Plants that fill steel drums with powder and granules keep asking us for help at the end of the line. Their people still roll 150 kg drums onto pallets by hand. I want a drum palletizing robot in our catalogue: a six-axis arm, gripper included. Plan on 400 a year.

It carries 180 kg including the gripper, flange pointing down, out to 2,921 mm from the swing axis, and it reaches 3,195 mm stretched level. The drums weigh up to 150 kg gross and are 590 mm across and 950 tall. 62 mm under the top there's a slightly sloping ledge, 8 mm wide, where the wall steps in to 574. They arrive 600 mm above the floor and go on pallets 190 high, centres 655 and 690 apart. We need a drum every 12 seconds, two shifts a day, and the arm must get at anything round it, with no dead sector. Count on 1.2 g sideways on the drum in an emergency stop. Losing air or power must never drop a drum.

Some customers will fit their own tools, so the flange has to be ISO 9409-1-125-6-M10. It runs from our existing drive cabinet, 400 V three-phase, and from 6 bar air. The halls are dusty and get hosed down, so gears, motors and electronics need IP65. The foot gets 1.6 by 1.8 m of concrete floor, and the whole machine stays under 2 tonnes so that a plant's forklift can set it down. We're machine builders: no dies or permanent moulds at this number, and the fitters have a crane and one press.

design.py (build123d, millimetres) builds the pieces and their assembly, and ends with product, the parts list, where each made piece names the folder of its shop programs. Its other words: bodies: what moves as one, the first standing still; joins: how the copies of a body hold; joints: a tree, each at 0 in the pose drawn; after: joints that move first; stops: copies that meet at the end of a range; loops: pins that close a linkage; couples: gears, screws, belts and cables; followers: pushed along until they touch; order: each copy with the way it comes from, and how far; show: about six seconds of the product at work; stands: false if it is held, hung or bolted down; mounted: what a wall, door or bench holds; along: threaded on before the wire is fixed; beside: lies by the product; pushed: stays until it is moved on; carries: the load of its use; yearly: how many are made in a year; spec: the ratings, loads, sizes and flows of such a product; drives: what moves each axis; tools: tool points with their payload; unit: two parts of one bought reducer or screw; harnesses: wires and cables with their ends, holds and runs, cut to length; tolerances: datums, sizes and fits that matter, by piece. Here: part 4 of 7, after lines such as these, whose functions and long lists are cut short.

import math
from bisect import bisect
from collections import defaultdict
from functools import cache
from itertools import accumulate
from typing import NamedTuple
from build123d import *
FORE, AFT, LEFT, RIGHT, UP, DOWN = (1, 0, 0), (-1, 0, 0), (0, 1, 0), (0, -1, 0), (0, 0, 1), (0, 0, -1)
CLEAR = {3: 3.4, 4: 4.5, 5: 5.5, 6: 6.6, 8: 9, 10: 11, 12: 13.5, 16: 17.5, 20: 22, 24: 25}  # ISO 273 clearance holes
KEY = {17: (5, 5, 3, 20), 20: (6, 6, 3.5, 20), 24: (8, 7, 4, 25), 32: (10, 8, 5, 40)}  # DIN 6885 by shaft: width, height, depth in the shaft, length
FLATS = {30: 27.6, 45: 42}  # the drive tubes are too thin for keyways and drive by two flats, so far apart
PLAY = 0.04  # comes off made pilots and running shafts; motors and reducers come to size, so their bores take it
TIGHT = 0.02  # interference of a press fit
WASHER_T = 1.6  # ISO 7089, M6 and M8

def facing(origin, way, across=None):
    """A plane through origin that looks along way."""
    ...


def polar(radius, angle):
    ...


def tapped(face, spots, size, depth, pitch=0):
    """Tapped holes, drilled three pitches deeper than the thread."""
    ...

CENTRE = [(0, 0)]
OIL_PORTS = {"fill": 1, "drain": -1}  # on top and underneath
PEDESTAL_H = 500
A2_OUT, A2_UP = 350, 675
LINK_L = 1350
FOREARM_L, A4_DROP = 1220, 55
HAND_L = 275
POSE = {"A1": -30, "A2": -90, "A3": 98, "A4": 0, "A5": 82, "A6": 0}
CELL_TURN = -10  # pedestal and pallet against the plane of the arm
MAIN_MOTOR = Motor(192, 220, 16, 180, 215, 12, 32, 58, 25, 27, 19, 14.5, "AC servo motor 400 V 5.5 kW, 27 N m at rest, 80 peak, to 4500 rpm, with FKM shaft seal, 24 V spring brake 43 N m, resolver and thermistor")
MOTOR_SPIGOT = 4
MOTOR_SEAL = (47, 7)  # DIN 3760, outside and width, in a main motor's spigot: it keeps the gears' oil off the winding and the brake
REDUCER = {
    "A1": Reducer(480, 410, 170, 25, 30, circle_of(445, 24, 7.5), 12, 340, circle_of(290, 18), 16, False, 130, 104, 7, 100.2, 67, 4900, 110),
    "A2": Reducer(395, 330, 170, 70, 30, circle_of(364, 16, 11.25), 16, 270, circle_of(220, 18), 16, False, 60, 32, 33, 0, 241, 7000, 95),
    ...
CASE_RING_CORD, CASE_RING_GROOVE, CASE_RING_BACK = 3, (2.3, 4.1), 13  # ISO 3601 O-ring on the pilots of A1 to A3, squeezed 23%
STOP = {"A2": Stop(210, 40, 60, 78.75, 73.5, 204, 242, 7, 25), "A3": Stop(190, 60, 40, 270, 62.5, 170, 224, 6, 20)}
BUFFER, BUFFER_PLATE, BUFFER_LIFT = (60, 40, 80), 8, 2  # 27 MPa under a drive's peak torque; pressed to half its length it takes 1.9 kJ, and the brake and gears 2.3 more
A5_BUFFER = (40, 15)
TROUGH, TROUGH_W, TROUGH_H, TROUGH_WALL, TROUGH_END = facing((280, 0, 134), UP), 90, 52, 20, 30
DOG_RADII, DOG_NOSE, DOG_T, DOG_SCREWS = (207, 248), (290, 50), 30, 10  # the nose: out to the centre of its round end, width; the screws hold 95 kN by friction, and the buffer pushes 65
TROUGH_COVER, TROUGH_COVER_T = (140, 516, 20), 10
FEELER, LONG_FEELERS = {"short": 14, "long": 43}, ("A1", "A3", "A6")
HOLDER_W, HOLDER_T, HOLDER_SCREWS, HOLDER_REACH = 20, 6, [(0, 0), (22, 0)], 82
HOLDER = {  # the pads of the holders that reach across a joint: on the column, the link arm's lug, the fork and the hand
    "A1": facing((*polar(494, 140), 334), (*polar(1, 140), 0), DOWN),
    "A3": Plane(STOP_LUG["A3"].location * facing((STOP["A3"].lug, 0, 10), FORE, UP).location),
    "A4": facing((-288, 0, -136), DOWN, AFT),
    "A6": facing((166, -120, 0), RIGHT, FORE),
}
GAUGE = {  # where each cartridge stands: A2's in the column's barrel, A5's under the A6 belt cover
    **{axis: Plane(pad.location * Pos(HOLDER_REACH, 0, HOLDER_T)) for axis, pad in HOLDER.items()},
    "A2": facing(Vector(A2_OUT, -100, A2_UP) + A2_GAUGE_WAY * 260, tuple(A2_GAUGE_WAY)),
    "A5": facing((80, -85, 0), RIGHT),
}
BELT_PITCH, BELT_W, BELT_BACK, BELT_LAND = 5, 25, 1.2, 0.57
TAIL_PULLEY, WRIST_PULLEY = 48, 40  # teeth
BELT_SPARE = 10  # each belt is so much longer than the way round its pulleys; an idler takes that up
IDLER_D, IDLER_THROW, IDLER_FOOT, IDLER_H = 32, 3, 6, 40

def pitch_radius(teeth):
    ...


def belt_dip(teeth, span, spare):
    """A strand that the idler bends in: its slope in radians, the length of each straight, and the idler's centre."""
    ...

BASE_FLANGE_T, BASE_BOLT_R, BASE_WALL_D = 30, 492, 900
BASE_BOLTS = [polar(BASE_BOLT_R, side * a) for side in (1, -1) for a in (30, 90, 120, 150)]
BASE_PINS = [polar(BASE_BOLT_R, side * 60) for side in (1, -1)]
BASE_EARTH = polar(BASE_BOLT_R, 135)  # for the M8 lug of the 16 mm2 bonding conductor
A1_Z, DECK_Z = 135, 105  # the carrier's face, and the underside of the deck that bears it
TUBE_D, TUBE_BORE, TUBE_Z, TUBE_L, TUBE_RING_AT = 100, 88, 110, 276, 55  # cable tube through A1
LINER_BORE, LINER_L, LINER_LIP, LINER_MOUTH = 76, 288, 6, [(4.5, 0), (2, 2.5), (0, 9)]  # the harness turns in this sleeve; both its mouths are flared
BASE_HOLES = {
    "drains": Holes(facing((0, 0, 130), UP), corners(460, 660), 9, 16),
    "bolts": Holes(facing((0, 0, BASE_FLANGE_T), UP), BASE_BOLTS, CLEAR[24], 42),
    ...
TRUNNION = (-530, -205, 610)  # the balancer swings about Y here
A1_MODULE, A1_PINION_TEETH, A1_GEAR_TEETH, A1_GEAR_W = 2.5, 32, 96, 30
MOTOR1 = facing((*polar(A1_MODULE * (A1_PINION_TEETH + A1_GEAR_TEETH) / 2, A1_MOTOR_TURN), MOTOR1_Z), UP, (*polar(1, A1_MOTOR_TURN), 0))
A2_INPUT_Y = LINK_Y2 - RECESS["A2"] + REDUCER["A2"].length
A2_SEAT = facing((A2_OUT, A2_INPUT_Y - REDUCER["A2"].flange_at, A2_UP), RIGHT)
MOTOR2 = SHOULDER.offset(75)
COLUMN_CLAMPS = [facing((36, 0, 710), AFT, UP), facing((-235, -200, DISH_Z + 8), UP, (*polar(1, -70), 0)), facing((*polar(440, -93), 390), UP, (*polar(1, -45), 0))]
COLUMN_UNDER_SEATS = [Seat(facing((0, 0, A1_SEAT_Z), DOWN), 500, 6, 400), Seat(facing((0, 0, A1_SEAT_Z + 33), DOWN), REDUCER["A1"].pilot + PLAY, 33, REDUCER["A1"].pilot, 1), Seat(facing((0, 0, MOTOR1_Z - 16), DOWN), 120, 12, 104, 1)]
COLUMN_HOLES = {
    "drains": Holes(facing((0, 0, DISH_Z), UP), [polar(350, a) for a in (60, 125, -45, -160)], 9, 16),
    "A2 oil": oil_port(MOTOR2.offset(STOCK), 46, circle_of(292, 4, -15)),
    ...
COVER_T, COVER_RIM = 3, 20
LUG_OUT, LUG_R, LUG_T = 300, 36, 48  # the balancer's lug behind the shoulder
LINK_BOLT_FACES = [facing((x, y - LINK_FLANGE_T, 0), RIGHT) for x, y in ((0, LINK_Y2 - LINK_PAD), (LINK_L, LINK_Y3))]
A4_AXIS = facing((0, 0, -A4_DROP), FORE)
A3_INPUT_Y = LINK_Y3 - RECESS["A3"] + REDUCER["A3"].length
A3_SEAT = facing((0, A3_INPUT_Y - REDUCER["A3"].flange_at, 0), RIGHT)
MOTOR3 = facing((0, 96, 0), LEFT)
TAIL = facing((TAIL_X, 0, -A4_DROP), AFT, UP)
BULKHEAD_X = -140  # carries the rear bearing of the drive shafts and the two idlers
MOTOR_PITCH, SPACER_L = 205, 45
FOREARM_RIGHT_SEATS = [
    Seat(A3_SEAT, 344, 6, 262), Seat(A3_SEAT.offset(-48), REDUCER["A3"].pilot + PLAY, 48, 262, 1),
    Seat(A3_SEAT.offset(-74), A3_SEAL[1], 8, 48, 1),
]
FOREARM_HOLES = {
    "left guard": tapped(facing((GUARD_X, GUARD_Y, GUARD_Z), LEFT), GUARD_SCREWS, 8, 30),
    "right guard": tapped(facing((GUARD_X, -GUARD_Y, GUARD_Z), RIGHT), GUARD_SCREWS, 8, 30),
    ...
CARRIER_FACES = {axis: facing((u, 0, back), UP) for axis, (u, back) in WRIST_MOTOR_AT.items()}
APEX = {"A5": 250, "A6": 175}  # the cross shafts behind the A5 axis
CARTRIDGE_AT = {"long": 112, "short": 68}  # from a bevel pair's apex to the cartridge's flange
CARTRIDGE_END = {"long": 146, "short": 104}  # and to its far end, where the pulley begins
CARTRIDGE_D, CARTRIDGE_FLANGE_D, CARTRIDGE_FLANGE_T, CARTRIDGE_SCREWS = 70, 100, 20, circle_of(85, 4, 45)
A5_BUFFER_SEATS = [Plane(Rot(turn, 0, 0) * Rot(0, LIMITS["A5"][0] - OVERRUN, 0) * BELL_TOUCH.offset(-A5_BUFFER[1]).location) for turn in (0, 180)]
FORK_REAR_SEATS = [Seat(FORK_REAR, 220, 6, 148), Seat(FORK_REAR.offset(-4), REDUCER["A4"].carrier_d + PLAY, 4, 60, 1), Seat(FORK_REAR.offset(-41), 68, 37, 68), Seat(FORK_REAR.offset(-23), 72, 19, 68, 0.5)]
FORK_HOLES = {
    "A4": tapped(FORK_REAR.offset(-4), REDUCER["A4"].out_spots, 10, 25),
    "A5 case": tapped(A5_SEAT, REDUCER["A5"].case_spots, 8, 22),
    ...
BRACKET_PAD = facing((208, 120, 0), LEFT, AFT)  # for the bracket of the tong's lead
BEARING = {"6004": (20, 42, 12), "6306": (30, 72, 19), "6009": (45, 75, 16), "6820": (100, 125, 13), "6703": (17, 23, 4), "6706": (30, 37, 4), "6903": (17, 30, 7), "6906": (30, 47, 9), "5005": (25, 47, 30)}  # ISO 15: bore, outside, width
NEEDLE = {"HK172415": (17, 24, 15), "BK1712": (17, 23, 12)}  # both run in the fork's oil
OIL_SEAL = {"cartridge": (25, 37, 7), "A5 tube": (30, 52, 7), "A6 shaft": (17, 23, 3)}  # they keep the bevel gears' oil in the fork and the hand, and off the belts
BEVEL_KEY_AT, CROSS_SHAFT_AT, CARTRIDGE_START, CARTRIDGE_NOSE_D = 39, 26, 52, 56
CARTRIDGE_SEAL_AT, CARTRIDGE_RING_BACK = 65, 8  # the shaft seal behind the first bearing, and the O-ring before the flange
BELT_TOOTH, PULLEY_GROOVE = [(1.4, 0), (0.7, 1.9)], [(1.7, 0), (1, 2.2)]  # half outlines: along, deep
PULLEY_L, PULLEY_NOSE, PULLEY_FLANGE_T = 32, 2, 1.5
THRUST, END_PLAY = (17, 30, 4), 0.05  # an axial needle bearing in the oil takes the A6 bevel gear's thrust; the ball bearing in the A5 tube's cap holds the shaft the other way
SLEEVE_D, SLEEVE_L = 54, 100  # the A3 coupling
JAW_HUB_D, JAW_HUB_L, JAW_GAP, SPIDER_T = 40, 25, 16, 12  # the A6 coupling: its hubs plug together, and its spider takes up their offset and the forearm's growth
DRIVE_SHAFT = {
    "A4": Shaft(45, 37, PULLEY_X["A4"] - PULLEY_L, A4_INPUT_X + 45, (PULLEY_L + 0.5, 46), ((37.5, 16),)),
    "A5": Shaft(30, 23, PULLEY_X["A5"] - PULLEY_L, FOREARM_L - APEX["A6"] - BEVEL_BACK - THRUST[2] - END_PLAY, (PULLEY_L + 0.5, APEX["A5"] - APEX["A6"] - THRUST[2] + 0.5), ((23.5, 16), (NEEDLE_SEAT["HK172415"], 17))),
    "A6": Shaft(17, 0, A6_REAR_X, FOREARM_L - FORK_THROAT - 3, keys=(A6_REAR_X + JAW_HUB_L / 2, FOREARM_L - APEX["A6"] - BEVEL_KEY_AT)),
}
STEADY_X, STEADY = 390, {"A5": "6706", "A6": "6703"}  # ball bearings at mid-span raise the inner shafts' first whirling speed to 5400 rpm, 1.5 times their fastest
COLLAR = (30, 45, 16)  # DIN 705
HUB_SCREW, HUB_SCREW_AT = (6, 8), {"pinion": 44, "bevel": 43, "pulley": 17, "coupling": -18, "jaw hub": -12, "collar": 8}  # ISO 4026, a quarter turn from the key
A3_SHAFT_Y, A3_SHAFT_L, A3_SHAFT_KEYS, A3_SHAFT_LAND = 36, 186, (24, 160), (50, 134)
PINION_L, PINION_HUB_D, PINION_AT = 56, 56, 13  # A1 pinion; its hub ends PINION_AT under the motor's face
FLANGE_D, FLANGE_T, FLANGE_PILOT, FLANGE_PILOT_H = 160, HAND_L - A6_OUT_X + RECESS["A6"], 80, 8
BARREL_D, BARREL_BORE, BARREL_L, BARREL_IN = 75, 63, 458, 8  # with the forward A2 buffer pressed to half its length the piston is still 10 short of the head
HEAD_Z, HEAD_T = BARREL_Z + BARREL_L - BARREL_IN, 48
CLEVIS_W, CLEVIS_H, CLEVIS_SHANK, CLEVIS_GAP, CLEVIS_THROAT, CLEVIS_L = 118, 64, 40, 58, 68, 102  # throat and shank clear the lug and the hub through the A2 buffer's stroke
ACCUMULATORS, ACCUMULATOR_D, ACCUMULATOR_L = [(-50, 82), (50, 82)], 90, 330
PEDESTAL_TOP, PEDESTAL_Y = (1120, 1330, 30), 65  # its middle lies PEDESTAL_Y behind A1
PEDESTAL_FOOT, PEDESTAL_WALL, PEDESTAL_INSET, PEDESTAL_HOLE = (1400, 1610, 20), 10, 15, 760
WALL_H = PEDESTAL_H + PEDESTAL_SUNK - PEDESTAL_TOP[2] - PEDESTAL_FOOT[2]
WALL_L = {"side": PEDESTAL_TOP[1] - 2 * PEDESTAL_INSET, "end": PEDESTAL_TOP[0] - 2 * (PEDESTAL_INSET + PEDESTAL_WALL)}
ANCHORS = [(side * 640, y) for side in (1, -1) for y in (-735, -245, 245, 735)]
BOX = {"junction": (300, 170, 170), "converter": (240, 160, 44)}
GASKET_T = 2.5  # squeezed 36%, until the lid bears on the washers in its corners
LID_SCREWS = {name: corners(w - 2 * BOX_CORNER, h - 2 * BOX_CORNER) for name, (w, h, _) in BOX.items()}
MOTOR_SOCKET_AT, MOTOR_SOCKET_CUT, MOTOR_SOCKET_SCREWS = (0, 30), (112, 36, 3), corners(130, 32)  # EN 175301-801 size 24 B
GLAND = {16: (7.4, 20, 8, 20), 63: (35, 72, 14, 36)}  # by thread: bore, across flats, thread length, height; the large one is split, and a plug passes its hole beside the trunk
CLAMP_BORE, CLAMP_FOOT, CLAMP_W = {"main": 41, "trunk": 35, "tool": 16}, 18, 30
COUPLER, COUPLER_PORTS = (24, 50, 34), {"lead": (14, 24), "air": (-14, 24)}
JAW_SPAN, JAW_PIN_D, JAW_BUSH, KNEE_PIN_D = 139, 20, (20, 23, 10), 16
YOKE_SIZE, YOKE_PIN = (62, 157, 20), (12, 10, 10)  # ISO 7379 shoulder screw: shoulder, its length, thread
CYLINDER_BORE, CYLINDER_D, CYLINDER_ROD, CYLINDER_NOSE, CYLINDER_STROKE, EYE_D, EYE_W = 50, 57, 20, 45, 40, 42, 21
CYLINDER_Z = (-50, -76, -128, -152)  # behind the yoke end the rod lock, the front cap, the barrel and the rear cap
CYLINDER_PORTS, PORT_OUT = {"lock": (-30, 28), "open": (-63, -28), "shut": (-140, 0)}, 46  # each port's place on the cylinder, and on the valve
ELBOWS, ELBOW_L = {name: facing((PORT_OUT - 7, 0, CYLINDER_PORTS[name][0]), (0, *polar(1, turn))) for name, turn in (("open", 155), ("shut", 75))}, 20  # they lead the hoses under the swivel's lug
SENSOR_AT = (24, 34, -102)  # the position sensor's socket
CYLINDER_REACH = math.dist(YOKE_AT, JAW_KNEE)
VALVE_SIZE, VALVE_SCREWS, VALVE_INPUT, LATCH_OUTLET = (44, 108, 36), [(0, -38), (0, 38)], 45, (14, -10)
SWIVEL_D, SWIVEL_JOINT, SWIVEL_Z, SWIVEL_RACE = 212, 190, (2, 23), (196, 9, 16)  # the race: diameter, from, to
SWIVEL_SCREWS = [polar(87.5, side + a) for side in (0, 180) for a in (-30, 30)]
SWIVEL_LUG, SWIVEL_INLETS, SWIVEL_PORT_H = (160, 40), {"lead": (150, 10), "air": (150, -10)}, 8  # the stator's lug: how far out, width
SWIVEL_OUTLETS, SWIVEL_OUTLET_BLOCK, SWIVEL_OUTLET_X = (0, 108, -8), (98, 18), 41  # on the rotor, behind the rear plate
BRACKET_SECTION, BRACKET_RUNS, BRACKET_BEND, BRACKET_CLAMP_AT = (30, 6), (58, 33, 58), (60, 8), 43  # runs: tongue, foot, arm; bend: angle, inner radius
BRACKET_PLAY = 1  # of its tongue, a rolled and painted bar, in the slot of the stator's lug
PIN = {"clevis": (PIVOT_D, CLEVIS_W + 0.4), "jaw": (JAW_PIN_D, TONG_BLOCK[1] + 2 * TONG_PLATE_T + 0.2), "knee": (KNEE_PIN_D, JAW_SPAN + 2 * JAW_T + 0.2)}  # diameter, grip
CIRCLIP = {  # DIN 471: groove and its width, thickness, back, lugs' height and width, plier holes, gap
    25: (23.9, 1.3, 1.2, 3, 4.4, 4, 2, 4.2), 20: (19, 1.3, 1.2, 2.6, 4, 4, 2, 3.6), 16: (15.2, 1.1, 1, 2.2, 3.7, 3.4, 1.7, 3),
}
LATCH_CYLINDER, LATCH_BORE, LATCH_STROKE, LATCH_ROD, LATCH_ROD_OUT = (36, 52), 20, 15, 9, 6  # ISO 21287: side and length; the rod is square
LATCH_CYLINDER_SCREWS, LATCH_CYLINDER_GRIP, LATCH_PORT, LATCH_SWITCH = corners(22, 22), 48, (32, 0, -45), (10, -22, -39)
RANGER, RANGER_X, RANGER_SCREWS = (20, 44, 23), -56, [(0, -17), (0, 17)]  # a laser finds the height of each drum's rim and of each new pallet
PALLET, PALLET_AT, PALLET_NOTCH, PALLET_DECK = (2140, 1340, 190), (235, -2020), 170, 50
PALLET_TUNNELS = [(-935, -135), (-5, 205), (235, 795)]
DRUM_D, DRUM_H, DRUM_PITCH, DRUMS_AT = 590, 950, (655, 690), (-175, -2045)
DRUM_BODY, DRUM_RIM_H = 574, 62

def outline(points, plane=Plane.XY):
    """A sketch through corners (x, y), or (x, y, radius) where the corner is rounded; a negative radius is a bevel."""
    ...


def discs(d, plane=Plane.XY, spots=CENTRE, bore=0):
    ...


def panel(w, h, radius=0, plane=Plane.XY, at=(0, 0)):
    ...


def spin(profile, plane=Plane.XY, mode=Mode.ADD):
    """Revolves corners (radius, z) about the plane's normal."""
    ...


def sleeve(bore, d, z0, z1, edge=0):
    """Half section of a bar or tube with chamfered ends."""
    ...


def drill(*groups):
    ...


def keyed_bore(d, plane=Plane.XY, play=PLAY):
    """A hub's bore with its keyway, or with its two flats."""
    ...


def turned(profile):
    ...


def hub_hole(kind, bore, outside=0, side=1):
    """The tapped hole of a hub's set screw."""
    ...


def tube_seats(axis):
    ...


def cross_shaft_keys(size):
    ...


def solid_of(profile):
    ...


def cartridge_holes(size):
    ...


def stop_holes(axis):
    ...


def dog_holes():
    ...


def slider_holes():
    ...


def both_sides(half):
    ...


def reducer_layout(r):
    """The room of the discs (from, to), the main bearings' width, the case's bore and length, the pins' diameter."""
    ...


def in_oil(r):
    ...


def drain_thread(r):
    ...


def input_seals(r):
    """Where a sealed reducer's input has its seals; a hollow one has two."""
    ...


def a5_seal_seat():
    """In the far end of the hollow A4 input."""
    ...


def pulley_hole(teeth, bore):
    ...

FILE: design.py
def make_belt(teeth, span):
    """Round two like pulleys, at the origin and at x = -span, and under the idler."""
    r, idler, (slope, straight, _) = pitch_radius(teeth), IDLER_D / 2 + BELT_BACK, belt_dip(teeth, span, BELT_SPARE)
    upper = [(r * slope, -1 / r), (straight, 0), (2 * idler * slope, 1 / idler), (straight, 0)]
    runs = [*upper, (r * (slope + math.pi), -1 / r), (span, 0), (r * math.pi, -1 / r)]  # length and curvature of the pitch line
    marks = [0, *accumulate(length for length, _ in runs)]
    side = Plane.XY.offset((PULLEY_L + PULLEY_NOSE - BELT_W) / 2)

    def along(s, inward):
        x, y, way = -span, r, 0
        for (length, bend), start in zip(runs, marks):
            run = min(max(s % marks[-1] - start, 0), length)
            dx, dy = polar(2 * math.sin(run * bend / 2) / bend if bend else run, way + math.degrees(run * bend) / 2)
            x, y, way = x + dx, y + dy, way + math.degrees(run * bend)
        dx, dy = polar(inward, way - 90)
        return x + dx, y + dy

    tooth = [(-u, deep) for u, deep in BELT_TOOTH] + BELT_TOOTH[::-1]
    with BuildPart() as belt:
        with BuildSketch(side):
            with BuildLine():
                for (length, bend), start in zip(runs, marks):
                    points = [along(start + share * length, -BELT_BACK) for share in (0, 0.5, 1)]
                    ThreePointArc(*points) if bend else Line(*points[::2])
            make_face()
        extrude(amount=BELT_W, dir=UP)
        extrude(outline([along(k * BELT_PITCH + u, BELT_LAND + deep) for k in range(round(marks[-1] / BELT_PITCH)) for u, deep in tooth], side), BELT_W, mode=Mode.SUBTRACT)
    return belt.part


def idler_track():
    start = IDLER_FOOT + (PULLEY_L + PULLEY_NOSE - BELT_W) / 2 - 1
    return start, start + BELT_W + 2


def make_idler_axle():
    z0, z1 = idler_track()
    with BuildPart() as axle:
        spin(solid_of([(12, 0), (12, z0 - 0.1), (10, z0 - 0.1), (10, IDLER_H)]))
        extrude(hexagon(24, IDLER_H), z1 + 0.1 - IDLER_H)
        extrude(discs(8.5, spots=[(-IDLER_THROW, 0)]), IDLER_H, mode=Mode.SUBTRACT)
    return axle.part


def make_idler_roller():
    return turned(sleeve(20 + PLAY, IDLER_D, *idler_track(), 0.5))


def make_collar():
    bore, d, width = COLLAR
    with BuildPart() as collar:
        spin(sleeve(bore + PLAY, d, 0, width, 1.5))
        drill(hub_hole("collar", bore))
    return collar.part


def coupling_holes():
    return [hub_hole("coupling", MAIN_MOTOR.shaft, SLEEVE_D, side) for side in (1, -1)]


def make_coupling():
    with BuildPart() as coupling:
        spin(sleeve(0, SLEEVE_D, -SLEEVE_L / 2, SLEEVE_L / 2, 1))
        extrude(keyed_bore(MAIN_MOTOR.shaft), SLEEVE_L, both=True, mode=Mode.SUBTRACT)
        drill(*coupling_holes())
    return coupling.part


def jaw_hub_hole(bore):
    return hub_hole("jaw hub", bore, JAW_HUB_D)


def coupling_jaws(count, plane=Plane.XY):
    with BuildSketch(plane) as shape:
        with PolarLocations(0, count, 30):
            add(outline([polar(r, a) for r, a in ((13, -16), (22, -16), (22, 16), (13, 16))]))
    return shape.sketch


def make_jaw_hub(bore):
    with BuildPart() as hub:
        extrude(discs(JAW_HUB_D + 6), -JAW_HUB_L)
        extrude(coupling_jaws(3), (JAW_GAP + SPIDER_T) / 2)
        spin(sleeve(0, JAW_HUB_D, -JAW_HUB_L, (JAW_GAP + SPIDER_T) / 2, 1), mode=Mode.INTERSECT)
        extrude(keyed_bore(bore), -JAW_HUB_L, mode=Mode.SUBTRACT)
        drill(jaw_hub_hole(bore))
    return hub.part


def make_spider():
    side = Plane.XY.offset((JAW_GAP - SPIDER_T) / 2)
    with BuildPart() as spider:
        extrude(discs(JAW_HUB_D, side, bore=18), SPIDER_T)
        extrude(coupling_jaws(6, side), SPIDER_T, mode=Mode.SUBTRACT)
    return spider.part


def make_key(d):
    width, height, _, length = KEY[d]
    with BuildPart() as key:
        with BuildSketch():
            SlotOverall(length, width + TIGHT)
        extrude(amount=height)
    return key.part


def make_circlip(d):
    groove, _, thickness, back, lug, wide, hole, gap = CIRCLIP[d]
    inner, across = groove / 2, (gap + wide) / 2
    down = math.sqrt((inner + lug - hole) ** 2 - across ** 2)
    with BuildPart() as clip:
        with BuildSketch() as flat:
            with Locations((0, 0.2 * back)):
                Circle(inner + 0.8 * back)
            with Locations((-across, -0.6 * inner), (across, -0.6 * inner)):
                Rectangle(wide, inner + lug, align=(Align.CENTER, Align.MAX))
            Circle(inner + lug, mode=Mode.INTERSECT)
            Circle(inner, mode=Mode.SUBTRACT)
            Rectangle(gap, inner + 2 * lug, align=(Align.CENTER, Align.MAX), mode=Mode.SUBTRACT)
            fillet(flat.vertices(), 0.15 * back)
            with Locations((-across, -down), (across, -down)):
                Circle(hole / 2, mode=Mode.SUBTRACT)
        extrude(amount=thickness)
    return clip.part


def make_piston_ring(groove, over):
    """The seal, drawn so much over the bore, or a guide band."""
    d, width = groove
    return turned(sleeve(d, BARREL_BORE + over, 0.1 - width / 2, width / 2 - 0.1, 0.4))


def make_o_ring(bore, cord):
    with BuildPart() as ring:
        Torus((bore + cord) / 2, cord / 2)
    return ring.part


def hexagon(flats, z):
    with BuildSketch(Plane.XY.offset(z)) as shape:
        RegularPolygon(flats / 2, 6, major_radius=False)
    return shape.sketch


def make_screw(d, length):
    head, key = {3: (5.5, 2.5), 4: (7, 3), 5: (8.5, 4), 6: (10, 5), 8: (13, 6), 10: (16, 8), 12: (18, 10), 16: (24, 14)}[d]  # ISO 4762
    with BuildPart() as screw:
        spin(solid_of([(d / 2 - 0.5, -length), (d / 2, 0.5 - length), (d / 2, 0), (head / 2, 0), (head / 2, 0.9 * d), (head / 2 - 0.1 * d, d)]))
        extrude(hexagon(key, d), -0.55 * d, mode=Mode.SUBTRACT)
    return screw.part


def make_set_screw(d, length):
    with BuildPart() as screw:
        spin(solid_of([(d / 2 - 0.6, -length), (d / 2, 0.6 - length), (d / 2, 0)]))
        extrude(hexagon(d / 2, 0), -0.39 * length, mode=Mode.SUBTRACT)
    return screw.part


def make_hex_head(d, length, flats, height, bore=0):
    """A hexagon bolt, or with a bore and no length its nut."""
    with BuildPart() as bolt:
        extrude(hexagon(flats, 0), height)
        spin(solid_of([(flats, 0), (flats, height - flats / 4), (flats / 2 - 0.2, height)]) if height > flats / 4 else sleeve(0, 2 * flats, 0, height), mode=Mode.INTERSECT)
        if length:
            spin(sleeve(0, d, -length, 1, 0.6))
        if bore:
            extrude(discs(bore), height + length, both=True, mode=Mode.SUBTRACT)
    return bolt.part


def make_shoulder_screw():
    d, length, thread = YOKE_PIN
    with BuildPart() as screw:
        spin(solid_of([(thread / 2, -length - 16), (thread / 2, -length), ((d - PLAY) / 2, -length), ((d - PLAY) / 2, 0), (9, 0), (9, 9)]))
        extrude(hexagon(6, 9), -5, mode=Mode.SUBTRACT)
    return screw.part


def make_dowel(d, length, flattened=False):
    with BuildPart() as pin:
        spin(sleeve(0, d + TIGHT, 0, length, 1))
        for side in (1, -1) * flattened:
            extrude(panel(d, d, plane=Plane.XY.offset(length / 2), at=(0, side * 0.8 * d)), length, mode=Mode.SUBTRACT)
    return pin.part


def make_screw_plug(d):
    """DIN 908."""
    with BuildPart() as plug:
        spin(solid_of([(d / 2, -0.75 * d), (d / 2, 0), (d / 2 + 2.5, 0), (d / 2 + 2.5, 3)]))
        extrude(hexagon(d / 2, 3), -7, mode=Mode.SUBTRACT)
    return plug.part


def make_capped_nipple(d, height, feeler=0):
    """A breather, filling valve or bursting disc, or with a feeler a zeroing cartridge."""
    with BuildPart() as nipple:
        add(make_hex_head(d, 8, d + 5, 5))
        spin(sleeve(0, d + 3, 4, height, 1))
        if feeler:
            spin([(0, -feeler), (2, 2 - feeler), (2, 0), (0, 0)])
    return nipple.part


def make_buffer(w, h, length):
    with BuildPart() as buffer:
        extrude(panel(w, h, 4), length)
        chamfer(buffer.faces().sort_by(Axis.Z)[-1].edges(), 2)
        spin(solid_of([(CLEAR[10] / 2, 0), (CLEAR[10] / 2, BUFFER_PLATE), (8.5, BUFFER_PLATE), (8.5, length)]), mode=Mode.SUBTRACT)
    return buffer.part


def make_a5_buffer():
    d, height = A5_BUFFER
    return turned(solid_of([(4, -14), (4, 0), (d / 2, 0), (d / 2, height - 3), (d / 2 - 3, height)]))


def make_accumulator():
    r = ACCUMULATOR_D / 2
    with BuildPart() as bottle:
        spin([(0, 18), (r, 18, r - 14), (r, ACCUMULATOR_L, r - 14), (9, ACCUMULATOR_L), (9, ACCUMULATOR_L + 18), (0, ACCUMULATOR_L + 18)])
        add(make_hex_head(20, 14, 27, 20))
        spin([(0, -14), (5, -14), (5, 23), (r - 5, 23, r - 19), (r - 5, ACCUMULATOR_L - 5, r - 19), (0, ACCUMULATOR_L - 5)], mode=Mode.SUBTRACT)
    return bottle.part


def make_pressure_gauge():
    with BuildPart() as gauge:
        add(make_hex_head(10, 8, 14, 12))
        spin([(0, 11), (25, 11, 3), (25, 36), (22, 36), (22, 34), (0, 34)])
    return gauge.part


def make_gland(size):
    bore, flats, thread, height = GLAND[size]
    with BuildPart() as gland:
        add(make_hex_head(size, thread, flats, height / 5))
        extrude(hexagon(flats, 0.35 * height), 0.4 * height)
        spin([(0, 1), (flats / 2 - 1, 1), (flats / 2 - 1, height, height / 5), (0, height)])
        extrude(discs(bore), height, both=True, mode=Mode.SUBTRACT)
    return gland.part


def clamp_height(size):
    return CLAMP_FOOT + CLAMP_BORE[size] / 2


def make_cable_clamp(size):
    """A hinged conduit support; the bundle runs along x, over the screw's head."""
    r = CLAMP_BORE[size] / 2 + 7
    with BuildPart() as clamp:
        extrude(outline(both_sides([(r, 0), (r, clamp_height(size) + r, r - 1)]), Plane.YZ), CLAMP_W / 2, both=True)
        extrude(discs(CLAMP_BORE[size], Plane.YZ, [(0, clamp_height(size))]), CLAMP_W, both=True, mode=Mode.SUBTRACT)
        spin(solid_of([(CLEAR[8] / 2, 0), (CLEAR[8] / 2, 6), (7.5, 6), (7.5, 100)]), mode=Mode.SUBTRACT)
    return clamp.part


def make_tool_coupler():
    long, wide, high = COUPLER
    with BuildPart() as coupler:
        extrude(panel(long - 8, wide, 3), high)
        extrude(discs(12, Plane.YZ, list(COUPLER_PORTS.values())), long / 2, both=True)
        extrude(discs(4, Plane.YZ, [COUPLER_PORTS["air"]]), long / 2, both=True, mode=Mode.SUBTRACT)
        extrude(discs(CLEAR[8]), high, mode=Mode.SUBTRACT)
    return coupler.part


def make_spacer():
    return turned(sleeve(CLEAR[8], 24, 0, SPACER_L, 0.5))


def make_motor_socket():
    w, h, radius = MOTOR_SOCKET_CUT
    with BuildPart() as socket:
        extrude(panel(w + 30, h + 9, 4), 4)
        extrude(panel(w + 6, h + 7, 5), 28)
        extrude(panel(w - 2, h - 2, radius), -24)
        extrude(panel(w - 2, h - 2, radius, Plane.XY.offset(14)), 20, mode=Mode.SUBTRACT)
        extrude(discs(2.5, Plane.XY.offset(14), [((k - 6) * 8, y) for k in range(13) for y in (-9, 0, 9)]), 10)
        extrude(discs(CLEAR[4], spots=MOTOR_SOCKET_SCREWS), 4, mode=Mode.SUBTRACT)
    return socket.part


def make_bulkhead(d, outside):
    """A socket or hose union that screws into the connector plate."""
    with BuildPart() as union:
        add(make_hex_head(d, 18, outside + 2, 5))
        spin(sleeve(outside - 6, outside, 4, 24, 0.5))
    return union.part


def air_port(name):
    extrude(discs(13, facing((CYLINDER_BORE / 2 + 1, 0, CYLINDER_PORTS[name][0]), FORE)), PORT_OUT - CYLINDER_BORE / 2 - 1)


def make_rod_lock():
    z, r, rod = -YOKE_SIZE[2] / 2, CYLINDER_D / 2, CYLINDER_ROD / 2 + PLAY
    with BuildPart() as lock:
        spin([(rod, CYLINDER_Z[0]), (r, CYLINDER_Z[0], -1), (r, z, -1), (CYLINDER_NOSE / 2, z), (CYLINDER_NOSE / 2, z + 33, -1), (rod, z + 33)])
        air_port("lock")
    return lock.part


def make_air_cylinder():
    (z0, z1, z2, z3), r, bore, rod = CYLINDER_Z, CYLINDER_D / 2, CYLINDER_BORE / 2, CYLINDER_ROD / 2 + PLAY
    floor = z1 - CYLINDER_STROKE - 16.2
    with BuildPart() as body:
        spin([(0, z3), (r, z3, -3), (r, z2), (bore + 2, z2), (bore + 2, z1), (r, z1), (r, z0, -1), (rod, z0), (rod, z1 + 0.2), (bore, z1 + 0.2), (bore, floor), (0, floor)])
        for name, elbow in ELBOWS.items():
            air_port(name)
            extrude(discs(12, elbow), ELBOW_L)
        x, y, z = SENSOR_AT
        extrude(panel(20, 18, 2, Plane.XY.offset(z), (0, y + 0.5)), 23, both=True)  # the position sensor on its band
        extrude(discs(8, facing(SENSOR_AT, AFT)), x)
        spin(sleeve(CYLINDER_BORE + 2, CYLINDER_BORE + 6, z - 5, z + 5))
    return body.part


def make_air_cylinder_rod():
    z, bore, r = CYLINDER_Z[1], CYLINDER_BORE / 2 - PLAY, CYLINDER_ROD / 2
    with BuildPart() as rod:
        spin(solid_of([(bore, z - 16), (bore, z), (r, z), (r, CYLINDER_REACH - 64), (13, CYLINDER_REACH - 64), (9, CYLINDER_REACH - 16)]))
        for d, width, edge in ((EYE_D, EYE_W - 6, 2), (KNEE_PIN_D + 8, EYE_W, 0.5)):
            spin(sleeve(KNEE_PIN_D, d, -width / 2, width / 2, edge), facing((0, 0, CYLINDER_REACH), LEFT))
    return rod.part


def make_valve():
    w, long, high = VALVE_SIZE
    with BuildPart() as valve:
        extrude(panel(w, long, 4, Plane.XY.offset(-high / 2)), high)
        extrude(discs(12, Plane.YZ, [(y, 4) for _, y in CYLINDER_PORTS.values()]), w / 2 + 16, both=True)
        extrude(discs(12, Plane.YZ, [LATCH_OUTLET]), w / 2 + 16)
        extrude(discs(8, Plane.YZ, both_sides([(VALVE_INPUT, 4)])), w / 2 + 8, both=True)
        extrude(discs(12, facing((0, 0, 0), LEFT), [(-12, 0), (12, 0)]), long / 2 + 14)
        extrude(discs(CLEAR[5], spots=VALVE_SCREWS), high, both=True, mode=Mode.SUBTRACT)
    return valve.part


def make_latch_cylinder():
    """It hangs under z = 0."""
    (side, length), (x, y, z) = LATCH_CYLINDER, LATCH_SWITCH
    with BuildPart() as body:
        extrude(panel(side, side, 4), -length)
        extrude(discs(11, facing(LATCH_PORT, AFT)), LATCH_PORT[0] - side / 2)
        extrude(panel(2 * x, 8, plane=Plane.XY.offset(z), at=(0, y)), 5, both=True)
        extrude(discs(LATCH_BORE, Plane.XY.offset(-12)), -LATCH_STROKE - 10.2, mode=Mode.SUBTRACT)
        extrude(panel(LATCH_ROD + 2 * PLAY, LATCH_ROD + 2 * PLAY, plane=Plane.XY.offset(-12)), -length, mode=Mode.SUBTRACT)
        extrude(discs(4.2, spots=LATCH_CYLINDER_SCREWS), -length, mode=Mode.SUBTRACT)
        extrude(discs(7.5, Plane.XY.offset(-LATCH_CYLINDER_GRIP), LATCH_CYLINDER_SCREWS), -length, mode=Mode.SUBTRACT)
    return body.part


def make_latch_cylinder_rod():
    """From its shoulder."""
    piston = LATCH_CYLINDER[1] + LATCH_ROD_OUT - 22.1
    with BuildPart() as rod:
        extrude(panel(LATCH_ROD, LATCH_ROD, 1), piston)
        spin(sleeve(0, LATCH_BORE - 2 * PLAY, piston, piston + 10))
        spin(sleeve(0, 8, -16, 1, 0.6))
    return rod.part


def make_ranger():
    w, long, high = RANGER
    with BuildPart() as sensor:
        extrude(panel(w, long, 3), -high)
        extrude(panel(w - 8, long / 2, 2, Plane.XY.offset(-high)), 0.5, mode=Mode.SUBTRACT)  # its window
        extrude(discs(CLEAR[4], spots=RANGER_SCREWS), -high, mode=Mode.SUBTRACT)
    return sensor.part


def swivel_threads():
    return tapped(facing((0, 0, 0), DOWN), SWIVEL_SCREWS, 5, 14)


def make_swivel_rotor():
    """Its seals, air channel and slip rings are left out"""
    (x, y, z), (w, deep) = SWIVEL_OUTLETS, SWIVEL_OUTLET_BLOCK
    with BuildPart() as rotor:
        spin(sleeve(FLANGE_D + 0.2, SWIVEL_JOINT, 0, SWIVEL_Z[1]))
        spin(sleeve(SWIVEL_JOINT, *SWIVEL_RACE))
        extrude(panel(w, deep, 3, Plane.XY.offset(1), (x, y - deep / 2)), z - 10)
        extrude(discs(12, facing((-SWIVEL_OUTLET_X, y, z), LEFT)), SWIVEL_PORT_H)
        drill(swivel_threads())
    return rotor.part


def make_swivel_stator():
    (z0, z1), (race, start, end), (reach, wide), (w, t) = SWIVEL_Z, SWIVEL_RACE, SWIVEL_LUG, BRACKET_SECTION
    with BuildPart() as stator:
        spin(sleeve(0, SWIVEL_D, z0, z1, 1))
        extrude(panel(reach, wide, 8, Plane.XY.offset(z0), (reach / 2, 0)), z1 - z0)
        extrude(discs(12, Plane.XY.offset(z1), list(SWIVEL_INLETS.values())), SWIVEL_PORT_H)
        extrude(discs(SWIVEL_JOINT + 2 * PLAY), z1, mode=Mode.SUBTRACT)
        spin(sleeve(0, race + 2 * PLAY, start - PLAY, end + PLAY), mode=Mode.SUBTRACT)
        extrude(panel(t + 2, w + BRACKET_PLAY, at=(BRACKET_PAD.origin.Y + t / 2, 0)), z1, mode=Mode.SUBTRACT)
    return stator.part


# ---------------------------------------------------------------- the work


def make_pallet():
    w, deep, high = PALLET
    with BuildPart() as pallet:
        extrude(panel(w, deep), high)
        extrude(panel(2 * PALLET_NOTCH, 2 * PALLET_NOTCH, at=(w / 2, -deep / 2)), high, mode=Mode.SUBTRACT)
        for x0, x1 in PALLET_TUNNELS:
            extrude(panel(x1 - x0, high - 2 * PALLET_DECK, plane=Plane.XZ, at=((x0 + x1) / 2, high / 2)), deep, both=True, mode=Mode.SUBTRACT)
    return pallet.part

def make_drum():
    r, body, rim = DRUM_D / 2, DRUM_BODY / 2, DRUM_H - DRUM_RIM_H
    hoops = [p for k in (1, 2) for z in [DRUM_H * k / 3] for p in ((body, z - 14), (r - 1, z, 8), (body, z + 14))]
    with BuildPart() as drum:
        spin([(0, 0), (r, 0, 6), (r, 24, 6), (body, 26), *hoops, (body, rim), (r, rim + 2, 4), (r, DRUM_H, 6), (0, DRUM_H)])
    return drum.part


# ---------------------------------------------------------------- where each link stands

CELL = Rot(0, 0, CELL_TURN)
COLUMN = Pos(0, 0, PEDESTAL_H) * Rot(0, 0, -90)
BASE = COLUMN * Rot(0, 0, -POSE["A1"])
LINK = COLUMN * Pos(A2_OUT, 0, A2_UP) * Rot(0, POSE["A2"], 0)
FOREARM = LINK * Pos(LINK_L, 0, 0) * Rot(0, POSE["A3"], 0)
LINE = FOREARM * A4_AXIS.location
FORK = FOREARM * Pos(FOREARM_L, 0, -A4_DROP) * Rot(POSE["A4"], 0, 0)
HAND = FORK * Rot(0, POSE["A5"], 0)
TOOL = HAND * Rot(POSE["A6"], 0, 0) * facing((HAND_L, 0, 0), AFT).location
FLIP = Rot(180, 0, 0)

PLACES, BODIES, JOINS, SCREWS, BENCH = defaultdict(list), defaultdict(list), [], {}, [[]]


def on(frame, plane, z=0):
    return frame * plane.location * Pos(0, 0, z)


def point(frame, at=(0, 0, 0)):
    return [round(v, 3) for v in (frame * Pos(*at)).position]


def heading(frame, way=UP):
    return [round(v, 6) for v in (frame * Pos(*way)).position - frame.position]


def place(piece, body, *frames):
    """Copies of a piece on a body; gives their names."""
    names = [f"{piece}-{len(PLACES[piece]) + k + 1}" for k in range(len(frames))]
    PLACES[piece] += frames
    BODIES[body] += names
    return names


def step(names, frame=None, travel=0, way=UP, **more):
    """The next step of the order: the copies come from that way in the frame."""
    BENCH[-1].append({"put": list(names), **({"from": heading(frame, way), "travel": travel} if travel else {}), **more})
    return names[0]


def fit(piece, body, frame, travel=0, way=UP, press=()):
    name = step(place(piece, body, frame), frame, travel, way)
    JOINS.extend([name, other, "press"] for other in press)
    return name


def aside():
    """What follows is built on the bench, until bring()."""
    BENCH.append([])


def bring(group, frame=None, travel=0, way=UP, **more):
    steps = BENCH.pop()
    BENCH[-1].append({"group": group, "steps": steps})
    step(["@" + group], frame, travel, way, **more)


def fit_all(piece, body, frame, spots, travel, sideways=False):
    """Copies at spots; under an overhang they come in sideways, one by one."""
    names = place(piece, body, *(frame * Pos(*spot) for spot in spots))
    if sideways:
        for name, spot in zip(names, spots):
            step([name], path=[heading(frame, (0, 0, travel)), heading(frame, (*spot, 0))])
    else:
        step(names, frame, travel)
    return names


def screws(d, length, body, frame, spots=CENTRE, sideways=False):
    """Socket screws whose heads bear on the frame's plane."""
    SCREWS[f"Screw M{d}x{length}"] = f"ISO4762 M{d}x{length}"
    return fit_all(f"Screw M{d}x{length}", body, frame, spots, length + 2, sideways)


def screw_into(holes, link, body, grip, length, sideways=False):
    return screws(holes.tap, length, body, on(link, holes.face, grip), holes.spots, sideways)


def fit_key(d, body, shaft, z, owner, path=None):
    frame = on(shaft, facing((d / 2 - KEY[d][2], 0, z), FORE, UP))
    name = place("Key {}x{}".format(*KEY[d]), body, frame)
    step(name, path=[heading(frame, move) for move in path]) if path else step(name, frame, 20)
    JOINS.append([name[0], owner, "press"])


def fit_motor(kind, m, body, rotor, frame, turn=0):
    names = [n for part in ("case", "stator", "front bearing", "rear bearing", "brake", "resolver") for n in place(f"{kind} motor {part}", body, frame)]
    if m == MAIN_MOTOR:
        names += place(f"{kind} motor shaft seal", body, frame * Pos(0, 0, MOTOR_SEAL[1] - MOTOR_SPIGOT) * FLIP)
    names += place(f"{kind} motor rotor", rotor, frame * Rot(0, 0, turn))
    step(names)
    fit(f"{kind} motor O-ring", body, frame * Pos(0, 0, 0.8), 70, DOWN)
    return names[0], names[-1]


def fit_reducer(axis, case_body, case, carrier_body, carrier, input_body, travel, way=UP):
    r, name = REDUCER[axis], axis + " reducer "
    z0, z1, width, *_ = reducer_layout(r)
    aside()
    step([
        *place(name + "case", case_body, case), *place(name + "main bearing", case_body, case * Pos(0, 0, z0 - width), case * Pos(0, 0, z1)),
        *place(name + "seal", case_body, case * Pos(0, 0, z1 + width)), *place(name + "carrier", carrier_body, carrier),
        *place(name + "disc", carrier_body, carrier * Pos(0, 0, z0), carrier * Pos(0, 0, (z0 + z1) / 2 + 1) * Rot(0, 0, 180)), *place(name + "input", input_body, case),
        *place(name + "rear seal", case_body, *(case * Pos(0, 0, z) for z in input_seals(r)[:1])), *place(name + "input seal", carrier_body, *(carrier * Pos(0, 0, z) for z in input_seals(r))),
    ])
    if in_oil(r):
        fit(f"{axis} case O-ring", case_body, case * Pos(0, 0, r.flange_at - CASE_RING_BACK), r.flange_at + 40, DOWN)
    if axis == "A4":
        fit_a4_tube()
        fit("A5 tube seal", input_body, on(case, a5_seal_seat().floor), 40, press=[name + "input-1"])
    bring(axis + " reducer", case, travel, way)


def fit_buffers(piece, body, frame, ends):
    for holes in ends:
        fit(piece, body, on(frame, holes.face), 20)
        screw_into(holes, frame, body, BUFFER_PLATE, 25)


def fit_case(axis, holes, link, body, length):
    """A reducer's case screws; some of them also hold its stop block, or on A1 the dog."""
    r = REDUCER[axis]
    flange = on(link, holes.face, r.flange_t)
    if axis in STOP:
        (through, ends), turn, grip = stop_holes(axis), Rot(0, 0, STOP[axis].middle + 180), STOP[axis].grip
        aside()
        fit(f"{axis} stop block", body, flange * turn)
        fit_buffers("Stop buffer", body, flange * turn, ends)
        bring(f"{axis} stop", flange, 100)
    else:
        through, turn, grip = dog_holes(), Rot(0, 0, 180), DOG_T
        fit("Stop dog", body, flange * turn, 130)
    screws(r.case_screw, length + grip, body, flange * turn * Pos(0, 0, grip), through.spots)
    taken = [point(turn, spot)[:2] for spot in through.spots]
    screws(r.case_screw, length, body, flange, [spot for spot in holes.spots if all(math.dist(spot, other) > 1 for other in taken)])


def fit_gauge(axis, link, body):
    if axis in HOLDER:
        fit("Gauge holder", body, on(link, HOLDER[axis]), 20)
        screws(6, 20, body, on(link, HOLDER[axis], HOLDER_T), HOLDER_SCREWS)
    fit("Long zeroing cartridge" if axis in LONG_FEELERS else "Zeroing cartridge", body, on(link, GAUGE[axis]), 50)


def fit_plugs(link, body, *ports):
    for holes in ports:
        fit_all("Oil plug", body, on(link, holes.face, -0.5), holes.spots, 50)


def fit_hub(piece, body, frame, travel, way, across, *holes):
    """A hub slides on its shaft and is locked by set screws; across: the shaft's size where they bear."""
    hub = fit(piece, body, frame, travel, way)
    for hole in holes:
        lock(body, frame, across, hole)
    return hub


def lock(body, frame, across, hole):
    sunk = hole.face.origin.Y - across / 2
    fit("Set screw M6x8", body, on(frame, hole.face, HUB_SCREW[1] - sunk), sunk + 2)


def fit_bearing(size, inner_body, outer_body, frame, travel, way, shaft, housing=None):
    """Without a housing, its outer ring floats."""
    inner, outer = place(f"Bearing {size} inner ring", inner_body, frame) + place(f"Bearing {size} outer ring", outer_body, frame)
    step([inner, outer], frame, travel, way)
    JOINS.extend([ring, seat, "press"] for ring, seat in ((inner, shaft), (outer, housing)) if seat)


def fit_steady(axis, outer_body, ring, seat):
    """That ring is set on its seat with retaining compound; the other one floats."""
    frame = LINE * Pos(0, 0, STEADY_X)
    inner, outer = place(f"Bearing {STEADY[axis]} inner ring", f"{axis} shaft", frame) + place(f"Bearing {STEADY[axis]} outer ring", outer_body, frame)
    step([inner, outer], frame, 700, DOWN)
    JOINS.append([inner if ring == "inner" else outer, seat, "glue"])


def fit_a4_tube():
    """The bare tube stands on the anvil for its rear bearing. For the tube, an anvil sleeve reaches through the reducer's carrier to the floor of the input's empty seal seat."""
    aside()
    tube = fit("A4 drive tube", "A4 shaft", LINE)
    fit_bearing("6009", "A4 shaft", "forearm", LINE * Pos(0, 0, BULKHEAD_X), 60, DOWN, tube)
    fit_steady("A5", "A4 shaft", "outer", tube)
    bring("A4 tube", LINE, 60, DOWN)
    JOINS.append([tube, "A4 reducer input-1", "press"])


def fit_cartridge(size, body, turning, frame, pulley=True, screwed=True):
    """A bevel gear on its shaft in two bearings, built on the bench and screwed into its bore."""
    width, end = BEARING["6004"][2], CARTRIDGE_END[size]
    aside()
    cartridge = fit(f"{size.title()} cartridge", body, frame)
    fit("Cartridge O-ring", body, frame * Pos(0, 0, CARTRIDGE_AT[size] - CARTRIDGE_RING_BACK), 70, DOWN)
    fit("Cartridge seal", body, frame * Pos(0, 0, CARTRIDGE_SEAL_AT + OIL_SEAL["cartridge"][2]) * FLIP, 30, press=[cartridge])
    aside()
    shaft = fit(f"{size.title()} cross shaft", turning, frame)
    fit_bearing("6004", turning, body, frame * Pos(0, 0, CARTRIDGE_START), 50, DOWN, shaft, cartridge)
    bring(turning + " with bearing", frame, 170, DOWN)
    fit_bearing("6004", turning, body, frame * Pos(0, 0, end - width), 50, UP, shaft, cartridge)
    for z in cross_shaft_keys(size):
        fit_key(20, turning, frame, z, shaft)
    gear = fit_hub("Bevel gear 20" if pulley else "Left-hand bevel gear 20", turning, frame, 40, DOWN, 20, hub_hole("bevel", 20))
    wheel = pulley and fit_hub("Wrist pulley", turning, frame * Pos(0, 0, end), 40, UP, 20, pulley_hole(WRIST_PULLEY, 20))
    bring(turning + " cartridge", path=[heading(frame, (0, 0, 10)), heading(frame, (0, 0, 230))], lead=360, at=point(frame))  # the spiral teeth turn it as they mesh
    if screwed:
        screws(6, 30, body, on(frame, cartridge_holes(size).face), CARTRIDGE_SCREWS)
    return {"cartridge": cartridge, "shaft": shaft, "gear": gear, "pulley": wheel}


def fit_idler(body, roller, seat, lift=0):
    frame = seat * Pos(IDLER_THROW, 0)
    step(place("Idler axle", body, frame) + place("Idler roller", roller, frame), frame, 60)
    screws(8, 55 + lift, body, seat * Pos(0, 0, IDLER_H))
    return frame


def fit_clamp(size, body, frame, length=16):
    clamp = fit(f"{size.title()} cable clamp", body, frame, 40)
    screws(8, length, body, frame * Pos(0, 0, 6))
    return {"by": clamp, "at": point(frame, (11 * (size == "tool"), 0, clamp_height(size))), "along": heading(frame, FORE)}


def fit_gland_cover(piece, holes):
    frame = on(LINK, holes.face)
    aside()
    fit(piece, "link arm", frame)
    gland = fit("Gland M63", "link arm", frame * Pos(0, 0, COVER_T), 20)
    fit("Gland nut M63", "link arm", frame * FLIP, 20)
    bring(piece.lower(), frame, 150)
    screw_into(holes, LINK, "link arm", COVER_T, 12)
    return {"by": gland, "at": point(frame, (0, 0, 14)), "along": heading(frame), "after": "@" + piece.lower()}


def fit_gasket(name, body, frame):
    rim = frame * Pos(0, 0, BOX[name][2])
    fit(f"{name.title()} gasket", body, rim * Pos(0, 0, (WASHER_T - GASKET_T) / 2), 20)
    fit_all("Washer M6", body, rim, LID_SCREWS[name], 20)


def fit_circlips(name, body, frame):
    d, grip = PIN[name]
    for end in (frame, frame * FLIP):
        fit(f"Circlip {d}", body, end * Pos(0, 0, grip / 2), 10)


def fit_pin(name, body, frame):
    """A pin along the frame's z, between two circlips."""
    fit(f"{name.title()} pin", body, frame, PIN[name][1] + 15, DOWN)
    fit_circlips(name, body, frame)


# ---------------------------------------------------------------- the robot, in the order in which it goes together

HOLDS, TOOL_HOLDS, MOTORS = {}, {}, {}
MOTOR_FRAME = {
    "A1": on(COLUMN, MOTOR1) * Rot(0, 0, 180), "A2": on(COLUMN, MOTOR2), "A3": on(FOREARM, MOTOR3),
    **{axis: on(on(FOREARM, TAIL), face) for axis, face in CARRIER_FACES.items()},
}

# Pedestal, MAG fillet welded
STAND = CELL * Pos(0, PEDESTAL_Y, 0)
WALL_Z = PEDESTAL_FOOT[2] + WALL_H / 2
fit("Pedestal foot", "base", STAND)
SIDES = [fit("Pedestal side", "base", on(STAND, facing((side * WALL_L["end"] / 2, 0, WALL_Z), (side, 0, 0))), 300) for side in (1, -1)]
END_WALL = {name: on(STAND, facing((0, side * (WALL_L["side"] / 2 - 2 * PEDESTAL_WALL), WALL_Z), (0, side, 0))) for name, side in (("back", 1), ("front", -1))}
ENDS = [fit(f"Pedestal {name}", "base", frame, 300) for name, frame in END_WALL.items()]
fit("Pedestal top", "base", STAND * Pos(0, 0, PEDESTAL_FOOT[2] + WALL_H), 100)
JOINS += [[wall, other, "weld"] for wall in SIDES + ENDS for other in ("Pedestal foot-1", "Pedestal top-1")] + [[side, end, "weld"] for side in SIDES for end in ENDS]
ANCHOR_BOLTS = fit_all("Anchor bolt", "base", STAND * Pos(0, 0, PEDESTAL_FOOT[2]), ANCHORS, 130)
for piece, spot in zip(("Locating pin", "Flattened locating pin"), BASE_PINS):
    fit(piece, "base", BASE * Pos(*spot, -20), 40, press=["Pedestal top-1"])

# A1: the reducer's carrier stands on the base, its case turns with the column
aside()
fit("Base", "base", BASE)
fit("Cable tube", "base", BASE * Pos(0, 0, TUBE_Z), 200, press=["Base-1"])
fit("Cable liner", "base", BASE * Pos(0, 0, TUBE_Z + TUBE_L), LINER_L + 10, press=["Cable tube-1"])
fit("Tube O-ring", "base", BASE * Pos(0, 0, TUBE_Z + TUBE_RING_AT), TUBE_L)
SLIDER = on(BASE, TROUGH)
aside()
fit("Stop slider", "stop slider", SLIDER)
fit_buffers("A1 buffer", "stop slider", SLIDER, slider_holes())
bring("trailing stop", SLIDER, 160)
fit("Trough cover", "base", SLIDER * Pos(0, 0, TROUGH_H), 120)
screw_into(BASE_HOLES["trough"], BASE, "base", TROUGH_COVER_T, 30)
aside()
fit("Rotating column", "column", COLUMN)
fit("A1 tube seal", "column", on(COLUMN, COLUMN_UNDER_SEATS[2].floor), 100, press=["Rotating column-1"])
A1_PLANE = facing((0, 0, A1_Z + REDUCER["A1"].length), DOWN)
fit_reducer("A1", "column", on(COLUMN, A1_PLANE), "base", on(BASE, A1_PLANE), "A1 centre gear", 120)
fit_case("A1", COLUMN_HOLES["A1 case"], COLUMN, "column", 50)
bring("column", COLUMN, 300)
screws(16, 55, "base", on(BASE, BASE_HOLES["carrier"].face), REDUCER["A1"].out_spots)
fit_plugs(on(BASE, A1_PLANE), "base", drain_thread(REDUCER["A1"]))
HOLDS["base"] = {**fit_clamp("main", "base", on(BASE, BASE_HOLES["clamp"].face)), "after": "@connector plate"}  # it is shut through the pedestal's hatch
bring("turret", BASE, 100)
fit_all("Washer M24", "base", BASE * Pos(0, 0, BASE_FLANGE_T), BASE_BOLTS, 20, sideways=True)
fit_all("Bolt M24x60", "base", BASE * Pos(0, 0, BASE_FLANGE_T + 4), BASE_BOLTS, 65, sideways=True)
fit_all("Washer M8", "base", on(BASE, BASE_HOLES["earth"].face), [BASE_EARTH], 20)
fit_all("Earth stud", "base", on(BASE, BASE_HOLES["earth"].face, WASHER_T), [BASE_EARTH], 20)
for name, face in zip(("top", "dish", "rim"), COLUMN_CLAMPS):
    HOLDS[name] = fit_clamp("main" if name == "top" else "trunk", "column", on(COLUMN, face))
aside()
MOTORS["A1"] = fit_motor("Main", MAIN_MOTOR, "column", "A1 rotor", MOTOR_FRAME["A1"], 180 / A1_PINION_TEETH)
fit_hub("A1 pinion", "A1 rotor", MOTOR_FRAME["A1"] * Pos(0, 0, -PINION_AT - PINION_L) * Rot(0, 0, 180 / A1_PINION_TEETH), 60, DOWN, MAIN_MOTOR.shaft, hub_hole("pinion", MAIN_MOTOR.shaft))
bring("A1 motor", MOTOR_FRAME["A1"], 400)
screw_into(COLUMN_HOLES["A1 motor"], COLUMN, "column", MAIN_MOTOR.flange_t, 30)

# A2
fit_reducer("A2", "column", on(COLUMN, A2_SEAT, -REDUCER["A2"].flange_at), "link arm", on(LINK, facing((0, A2_INPUT_Y, 0), RIGHT)), "A2 rotor", 200)
fit_case("A2", COLUMN_HOLES["A2 case"], COLUMN, "column", 55)
aside()
MOTORS["A2"] = fit_motor("Main", MAIN_MOTOR, "column", "A2 rotor", MOTOR_FRAME["A2"])
bring("A2 motor", MOTOR_FRAME["A2"], 220)
screw_into(COLUMN_HOLES["A2 motor"], COLUMN, "column", MAIN_MOTOR.flange_t, 30)
fit_plugs(COLUMN, "column", COLUMN_HOLES["A1 oil"], COLUMN_HOLES["A2 oil"])
LUG = Vector(point(COLUMN.inverse() * LINK, (0, TRUNNION[1], LUG_OUT))) - Vector(TRUNNION)
BALANCER = on(COLUMN, facing(TRUNNION, tuple(LUG), LEFT))
HEAD, CLEVIS = BALANCER * Pos(0, 0, HEAD_Z), BALANCER * Pos(0, 0, LUG.length)
aside()
fit("Link arm", "link arm", LINK)
fit("Rod clevis", "balancer rod", CLEVIS, 100, DOWN)
CLEVIS_AXIS = on(CLEVIS, facing((0, 0, 0), FORE))
fit("Clevis pin", "link arm", CLEVIS_AXIS, CLEVIS_W + 15, DOWN, ["Link arm-1"])  # an anvil sleeve reaches the lug through the far eye, which is still empty
for end in (CLEVIS_AXIS, CLEVIS_AXIS * FLIP):  # both rings are pressed at once, with the anvil on the pin's far end and the far cheek
    fit_bearing("5005", "link arm", "balancer rod", end * Pos(0, 0, CLEVIS_GAP / 2), 40, UP, "Clevis pin-1", "Rod clevis-1")
fit_circlips("clevis", "link arm", CLEVIS_AXIS)
bring("link arm", LINK, 250, RIGHT)
screws(16, 65, "link arm", on(LINK, LINK_BOLT_FACES[0]), REDUCER["A2"].out_spots)
fit_gauge("A1", COLUMN, "column")
fit_gauge("A2", COLUMN, "column")

# A3
aside()
fit("Forearm", "forearm", FOREARM)
fit("A3 shaft seal", "forearm", on(FOREARM, FOREARM_RIGHT_SEATS[2].floor), 100, press=["Forearm-1"])
fit_reducer("A3", "forearm", on(FOREARM, A3_SEAT, -REDUCER["A3"].flange_at), "link arm", on(LINK, facing((LINK_L, A3_INPUT_Y, 0), RIGHT)), "A3 rotor", 100)
fit_case("A3", FOREARM_HOLES["A3 case"], FOREARM, "forearm", 50)
fit("Set screw M8x10", "forearm", on(FOREARM, FOREARM_HOLES["fixture"].face, -1), 20)
fit_plugs(FOREARM, "forearm", *map(FOREARM_HOLES.get, OIL_PORTS))
bring("forearm", FOREARM, 150, LEFT)
screws(16, 50, "link arm", on(LINK, LINK_BOLT_FACES[1]), REDUCER["A3"].out_spots)
fit_gauge("A3", LINK, "link arm")
aside()
MOTORS["A3"] = fit_motor("Main", MAIN_MOTOR, "forearm", "A3 rotor", MOTOR_FRAME["A3"])
A3_COUPLING, A3_SHAFT = on(FOREARM, facing((0, A3_SHAFT_Y + 1, 0), LEFT)), on(FOREARM, facing((0, A3_SHAFT_Y, 0), RIGHT))
fit_hub("A3 coupling", "A3 rotor", A3_COUPLING, 70, DOWN, MAIN_MOTOR.shaft, coupling_holes()[1])
aside()
fit("A3 input shaft", "A3 rotor", A3_SHAFT)
for z in A3_SHAFT_KEYS:
    fit_key(MAIN_MOTOR.shaft, "A3 rotor", A3_SHAFT, z, "A3 input shaft-1")
bring("A3 shaft", A3_SHAFT, 70)
lock("A3 rotor", A3_COUPLING, MAIN_MOTOR.shaft, coupling_holes()[0])
bring("A3 motor", MOTOR_FRAME["A3"], 300)
screw_into(FOREARM_HOLES["A3 motor"], FOREARM, "forearm", MAIN_MOTOR.flange_t, 35)

# Wrist, with its three long shafts
aside()
fit("Wrist fork", "fork", FORK)
for face in A5_BUFFER_SEATS:
    fit("A5 buffer", "fork", on(FORK, face), 30)
fit("Needle bearing BK1712", "fork", on(FORK, FORK_HOLES["needle"].face) * FLIP, 250, DOWN, ["Wrist fork-1"])
aside()
fit("A5 drive tube", "A5 shaft", LINE)
fit_hub("Shaft collar", "A5 shaft", on(FORK, FORK_REAR_SEATS[3].floor, BEARING["6306"][2]), 140, DOWN, COLLAR[0], hub_hole("collar", COLLAR[0]))
fit_bearing("6306", "A5 shaft", "fork", on(FORK, FORK_REAR_SEATS[3].floor), 120, DOWN, "A5 drive tube-1", "Wrist fork-1")
fit_hub("Bevel gear 30", "A5 shaft", on(FORK, facing((-APEX["A5"], 0, 0), AFT, LEFT)), 100, DOWN, FLATS[30], hub_hole("bevel", 30))
aside()
fit("A6 drive shaft", "A6 shaft", LINE)
fit_steady("A6", "A5 shaft", "inner", "A6 drive shaft-1")
FRONT_NEEDLE = LINE * Pos(0, 0, DRIVE_SHAFT["A5"].front - NEEDLE["HK172415"][2] - 0.5)
fit("A6 shaft seal", "A5 shaft", LINE * Pos(0, 0, tube_seats("A5")[1][1] - OIL_SEAL["A6 shaft"][2]), 150, UP, ["A5 drive tube-1"])
fit("Needle bearing HK172415", "A5 shaft", FRONT_NEEDLE, 150, UP, ["A5 drive tube-1"])
fit("Thrust bearing", "A6 shaft", LINE * Pos(0, 0, DRIVE_SHAFT["A5"].front + END_PLAY), 150)
fit_key(17, "A6 shaft", LINE, DRIVE_SHAFT["A6"].keys[1], "A6 drive shaft-1")
fit_hub("Bevel gear 17", "A6 shaft", on(FORK, facing((-APEX["A6"], 0, 0), AFT, LEFT)), 130, DOWN, 17, hub_hole("bevel", 17))
bring("A6 shaft", LINE, 1260)
bring("inner shafts", LINE, 240, DOWN)
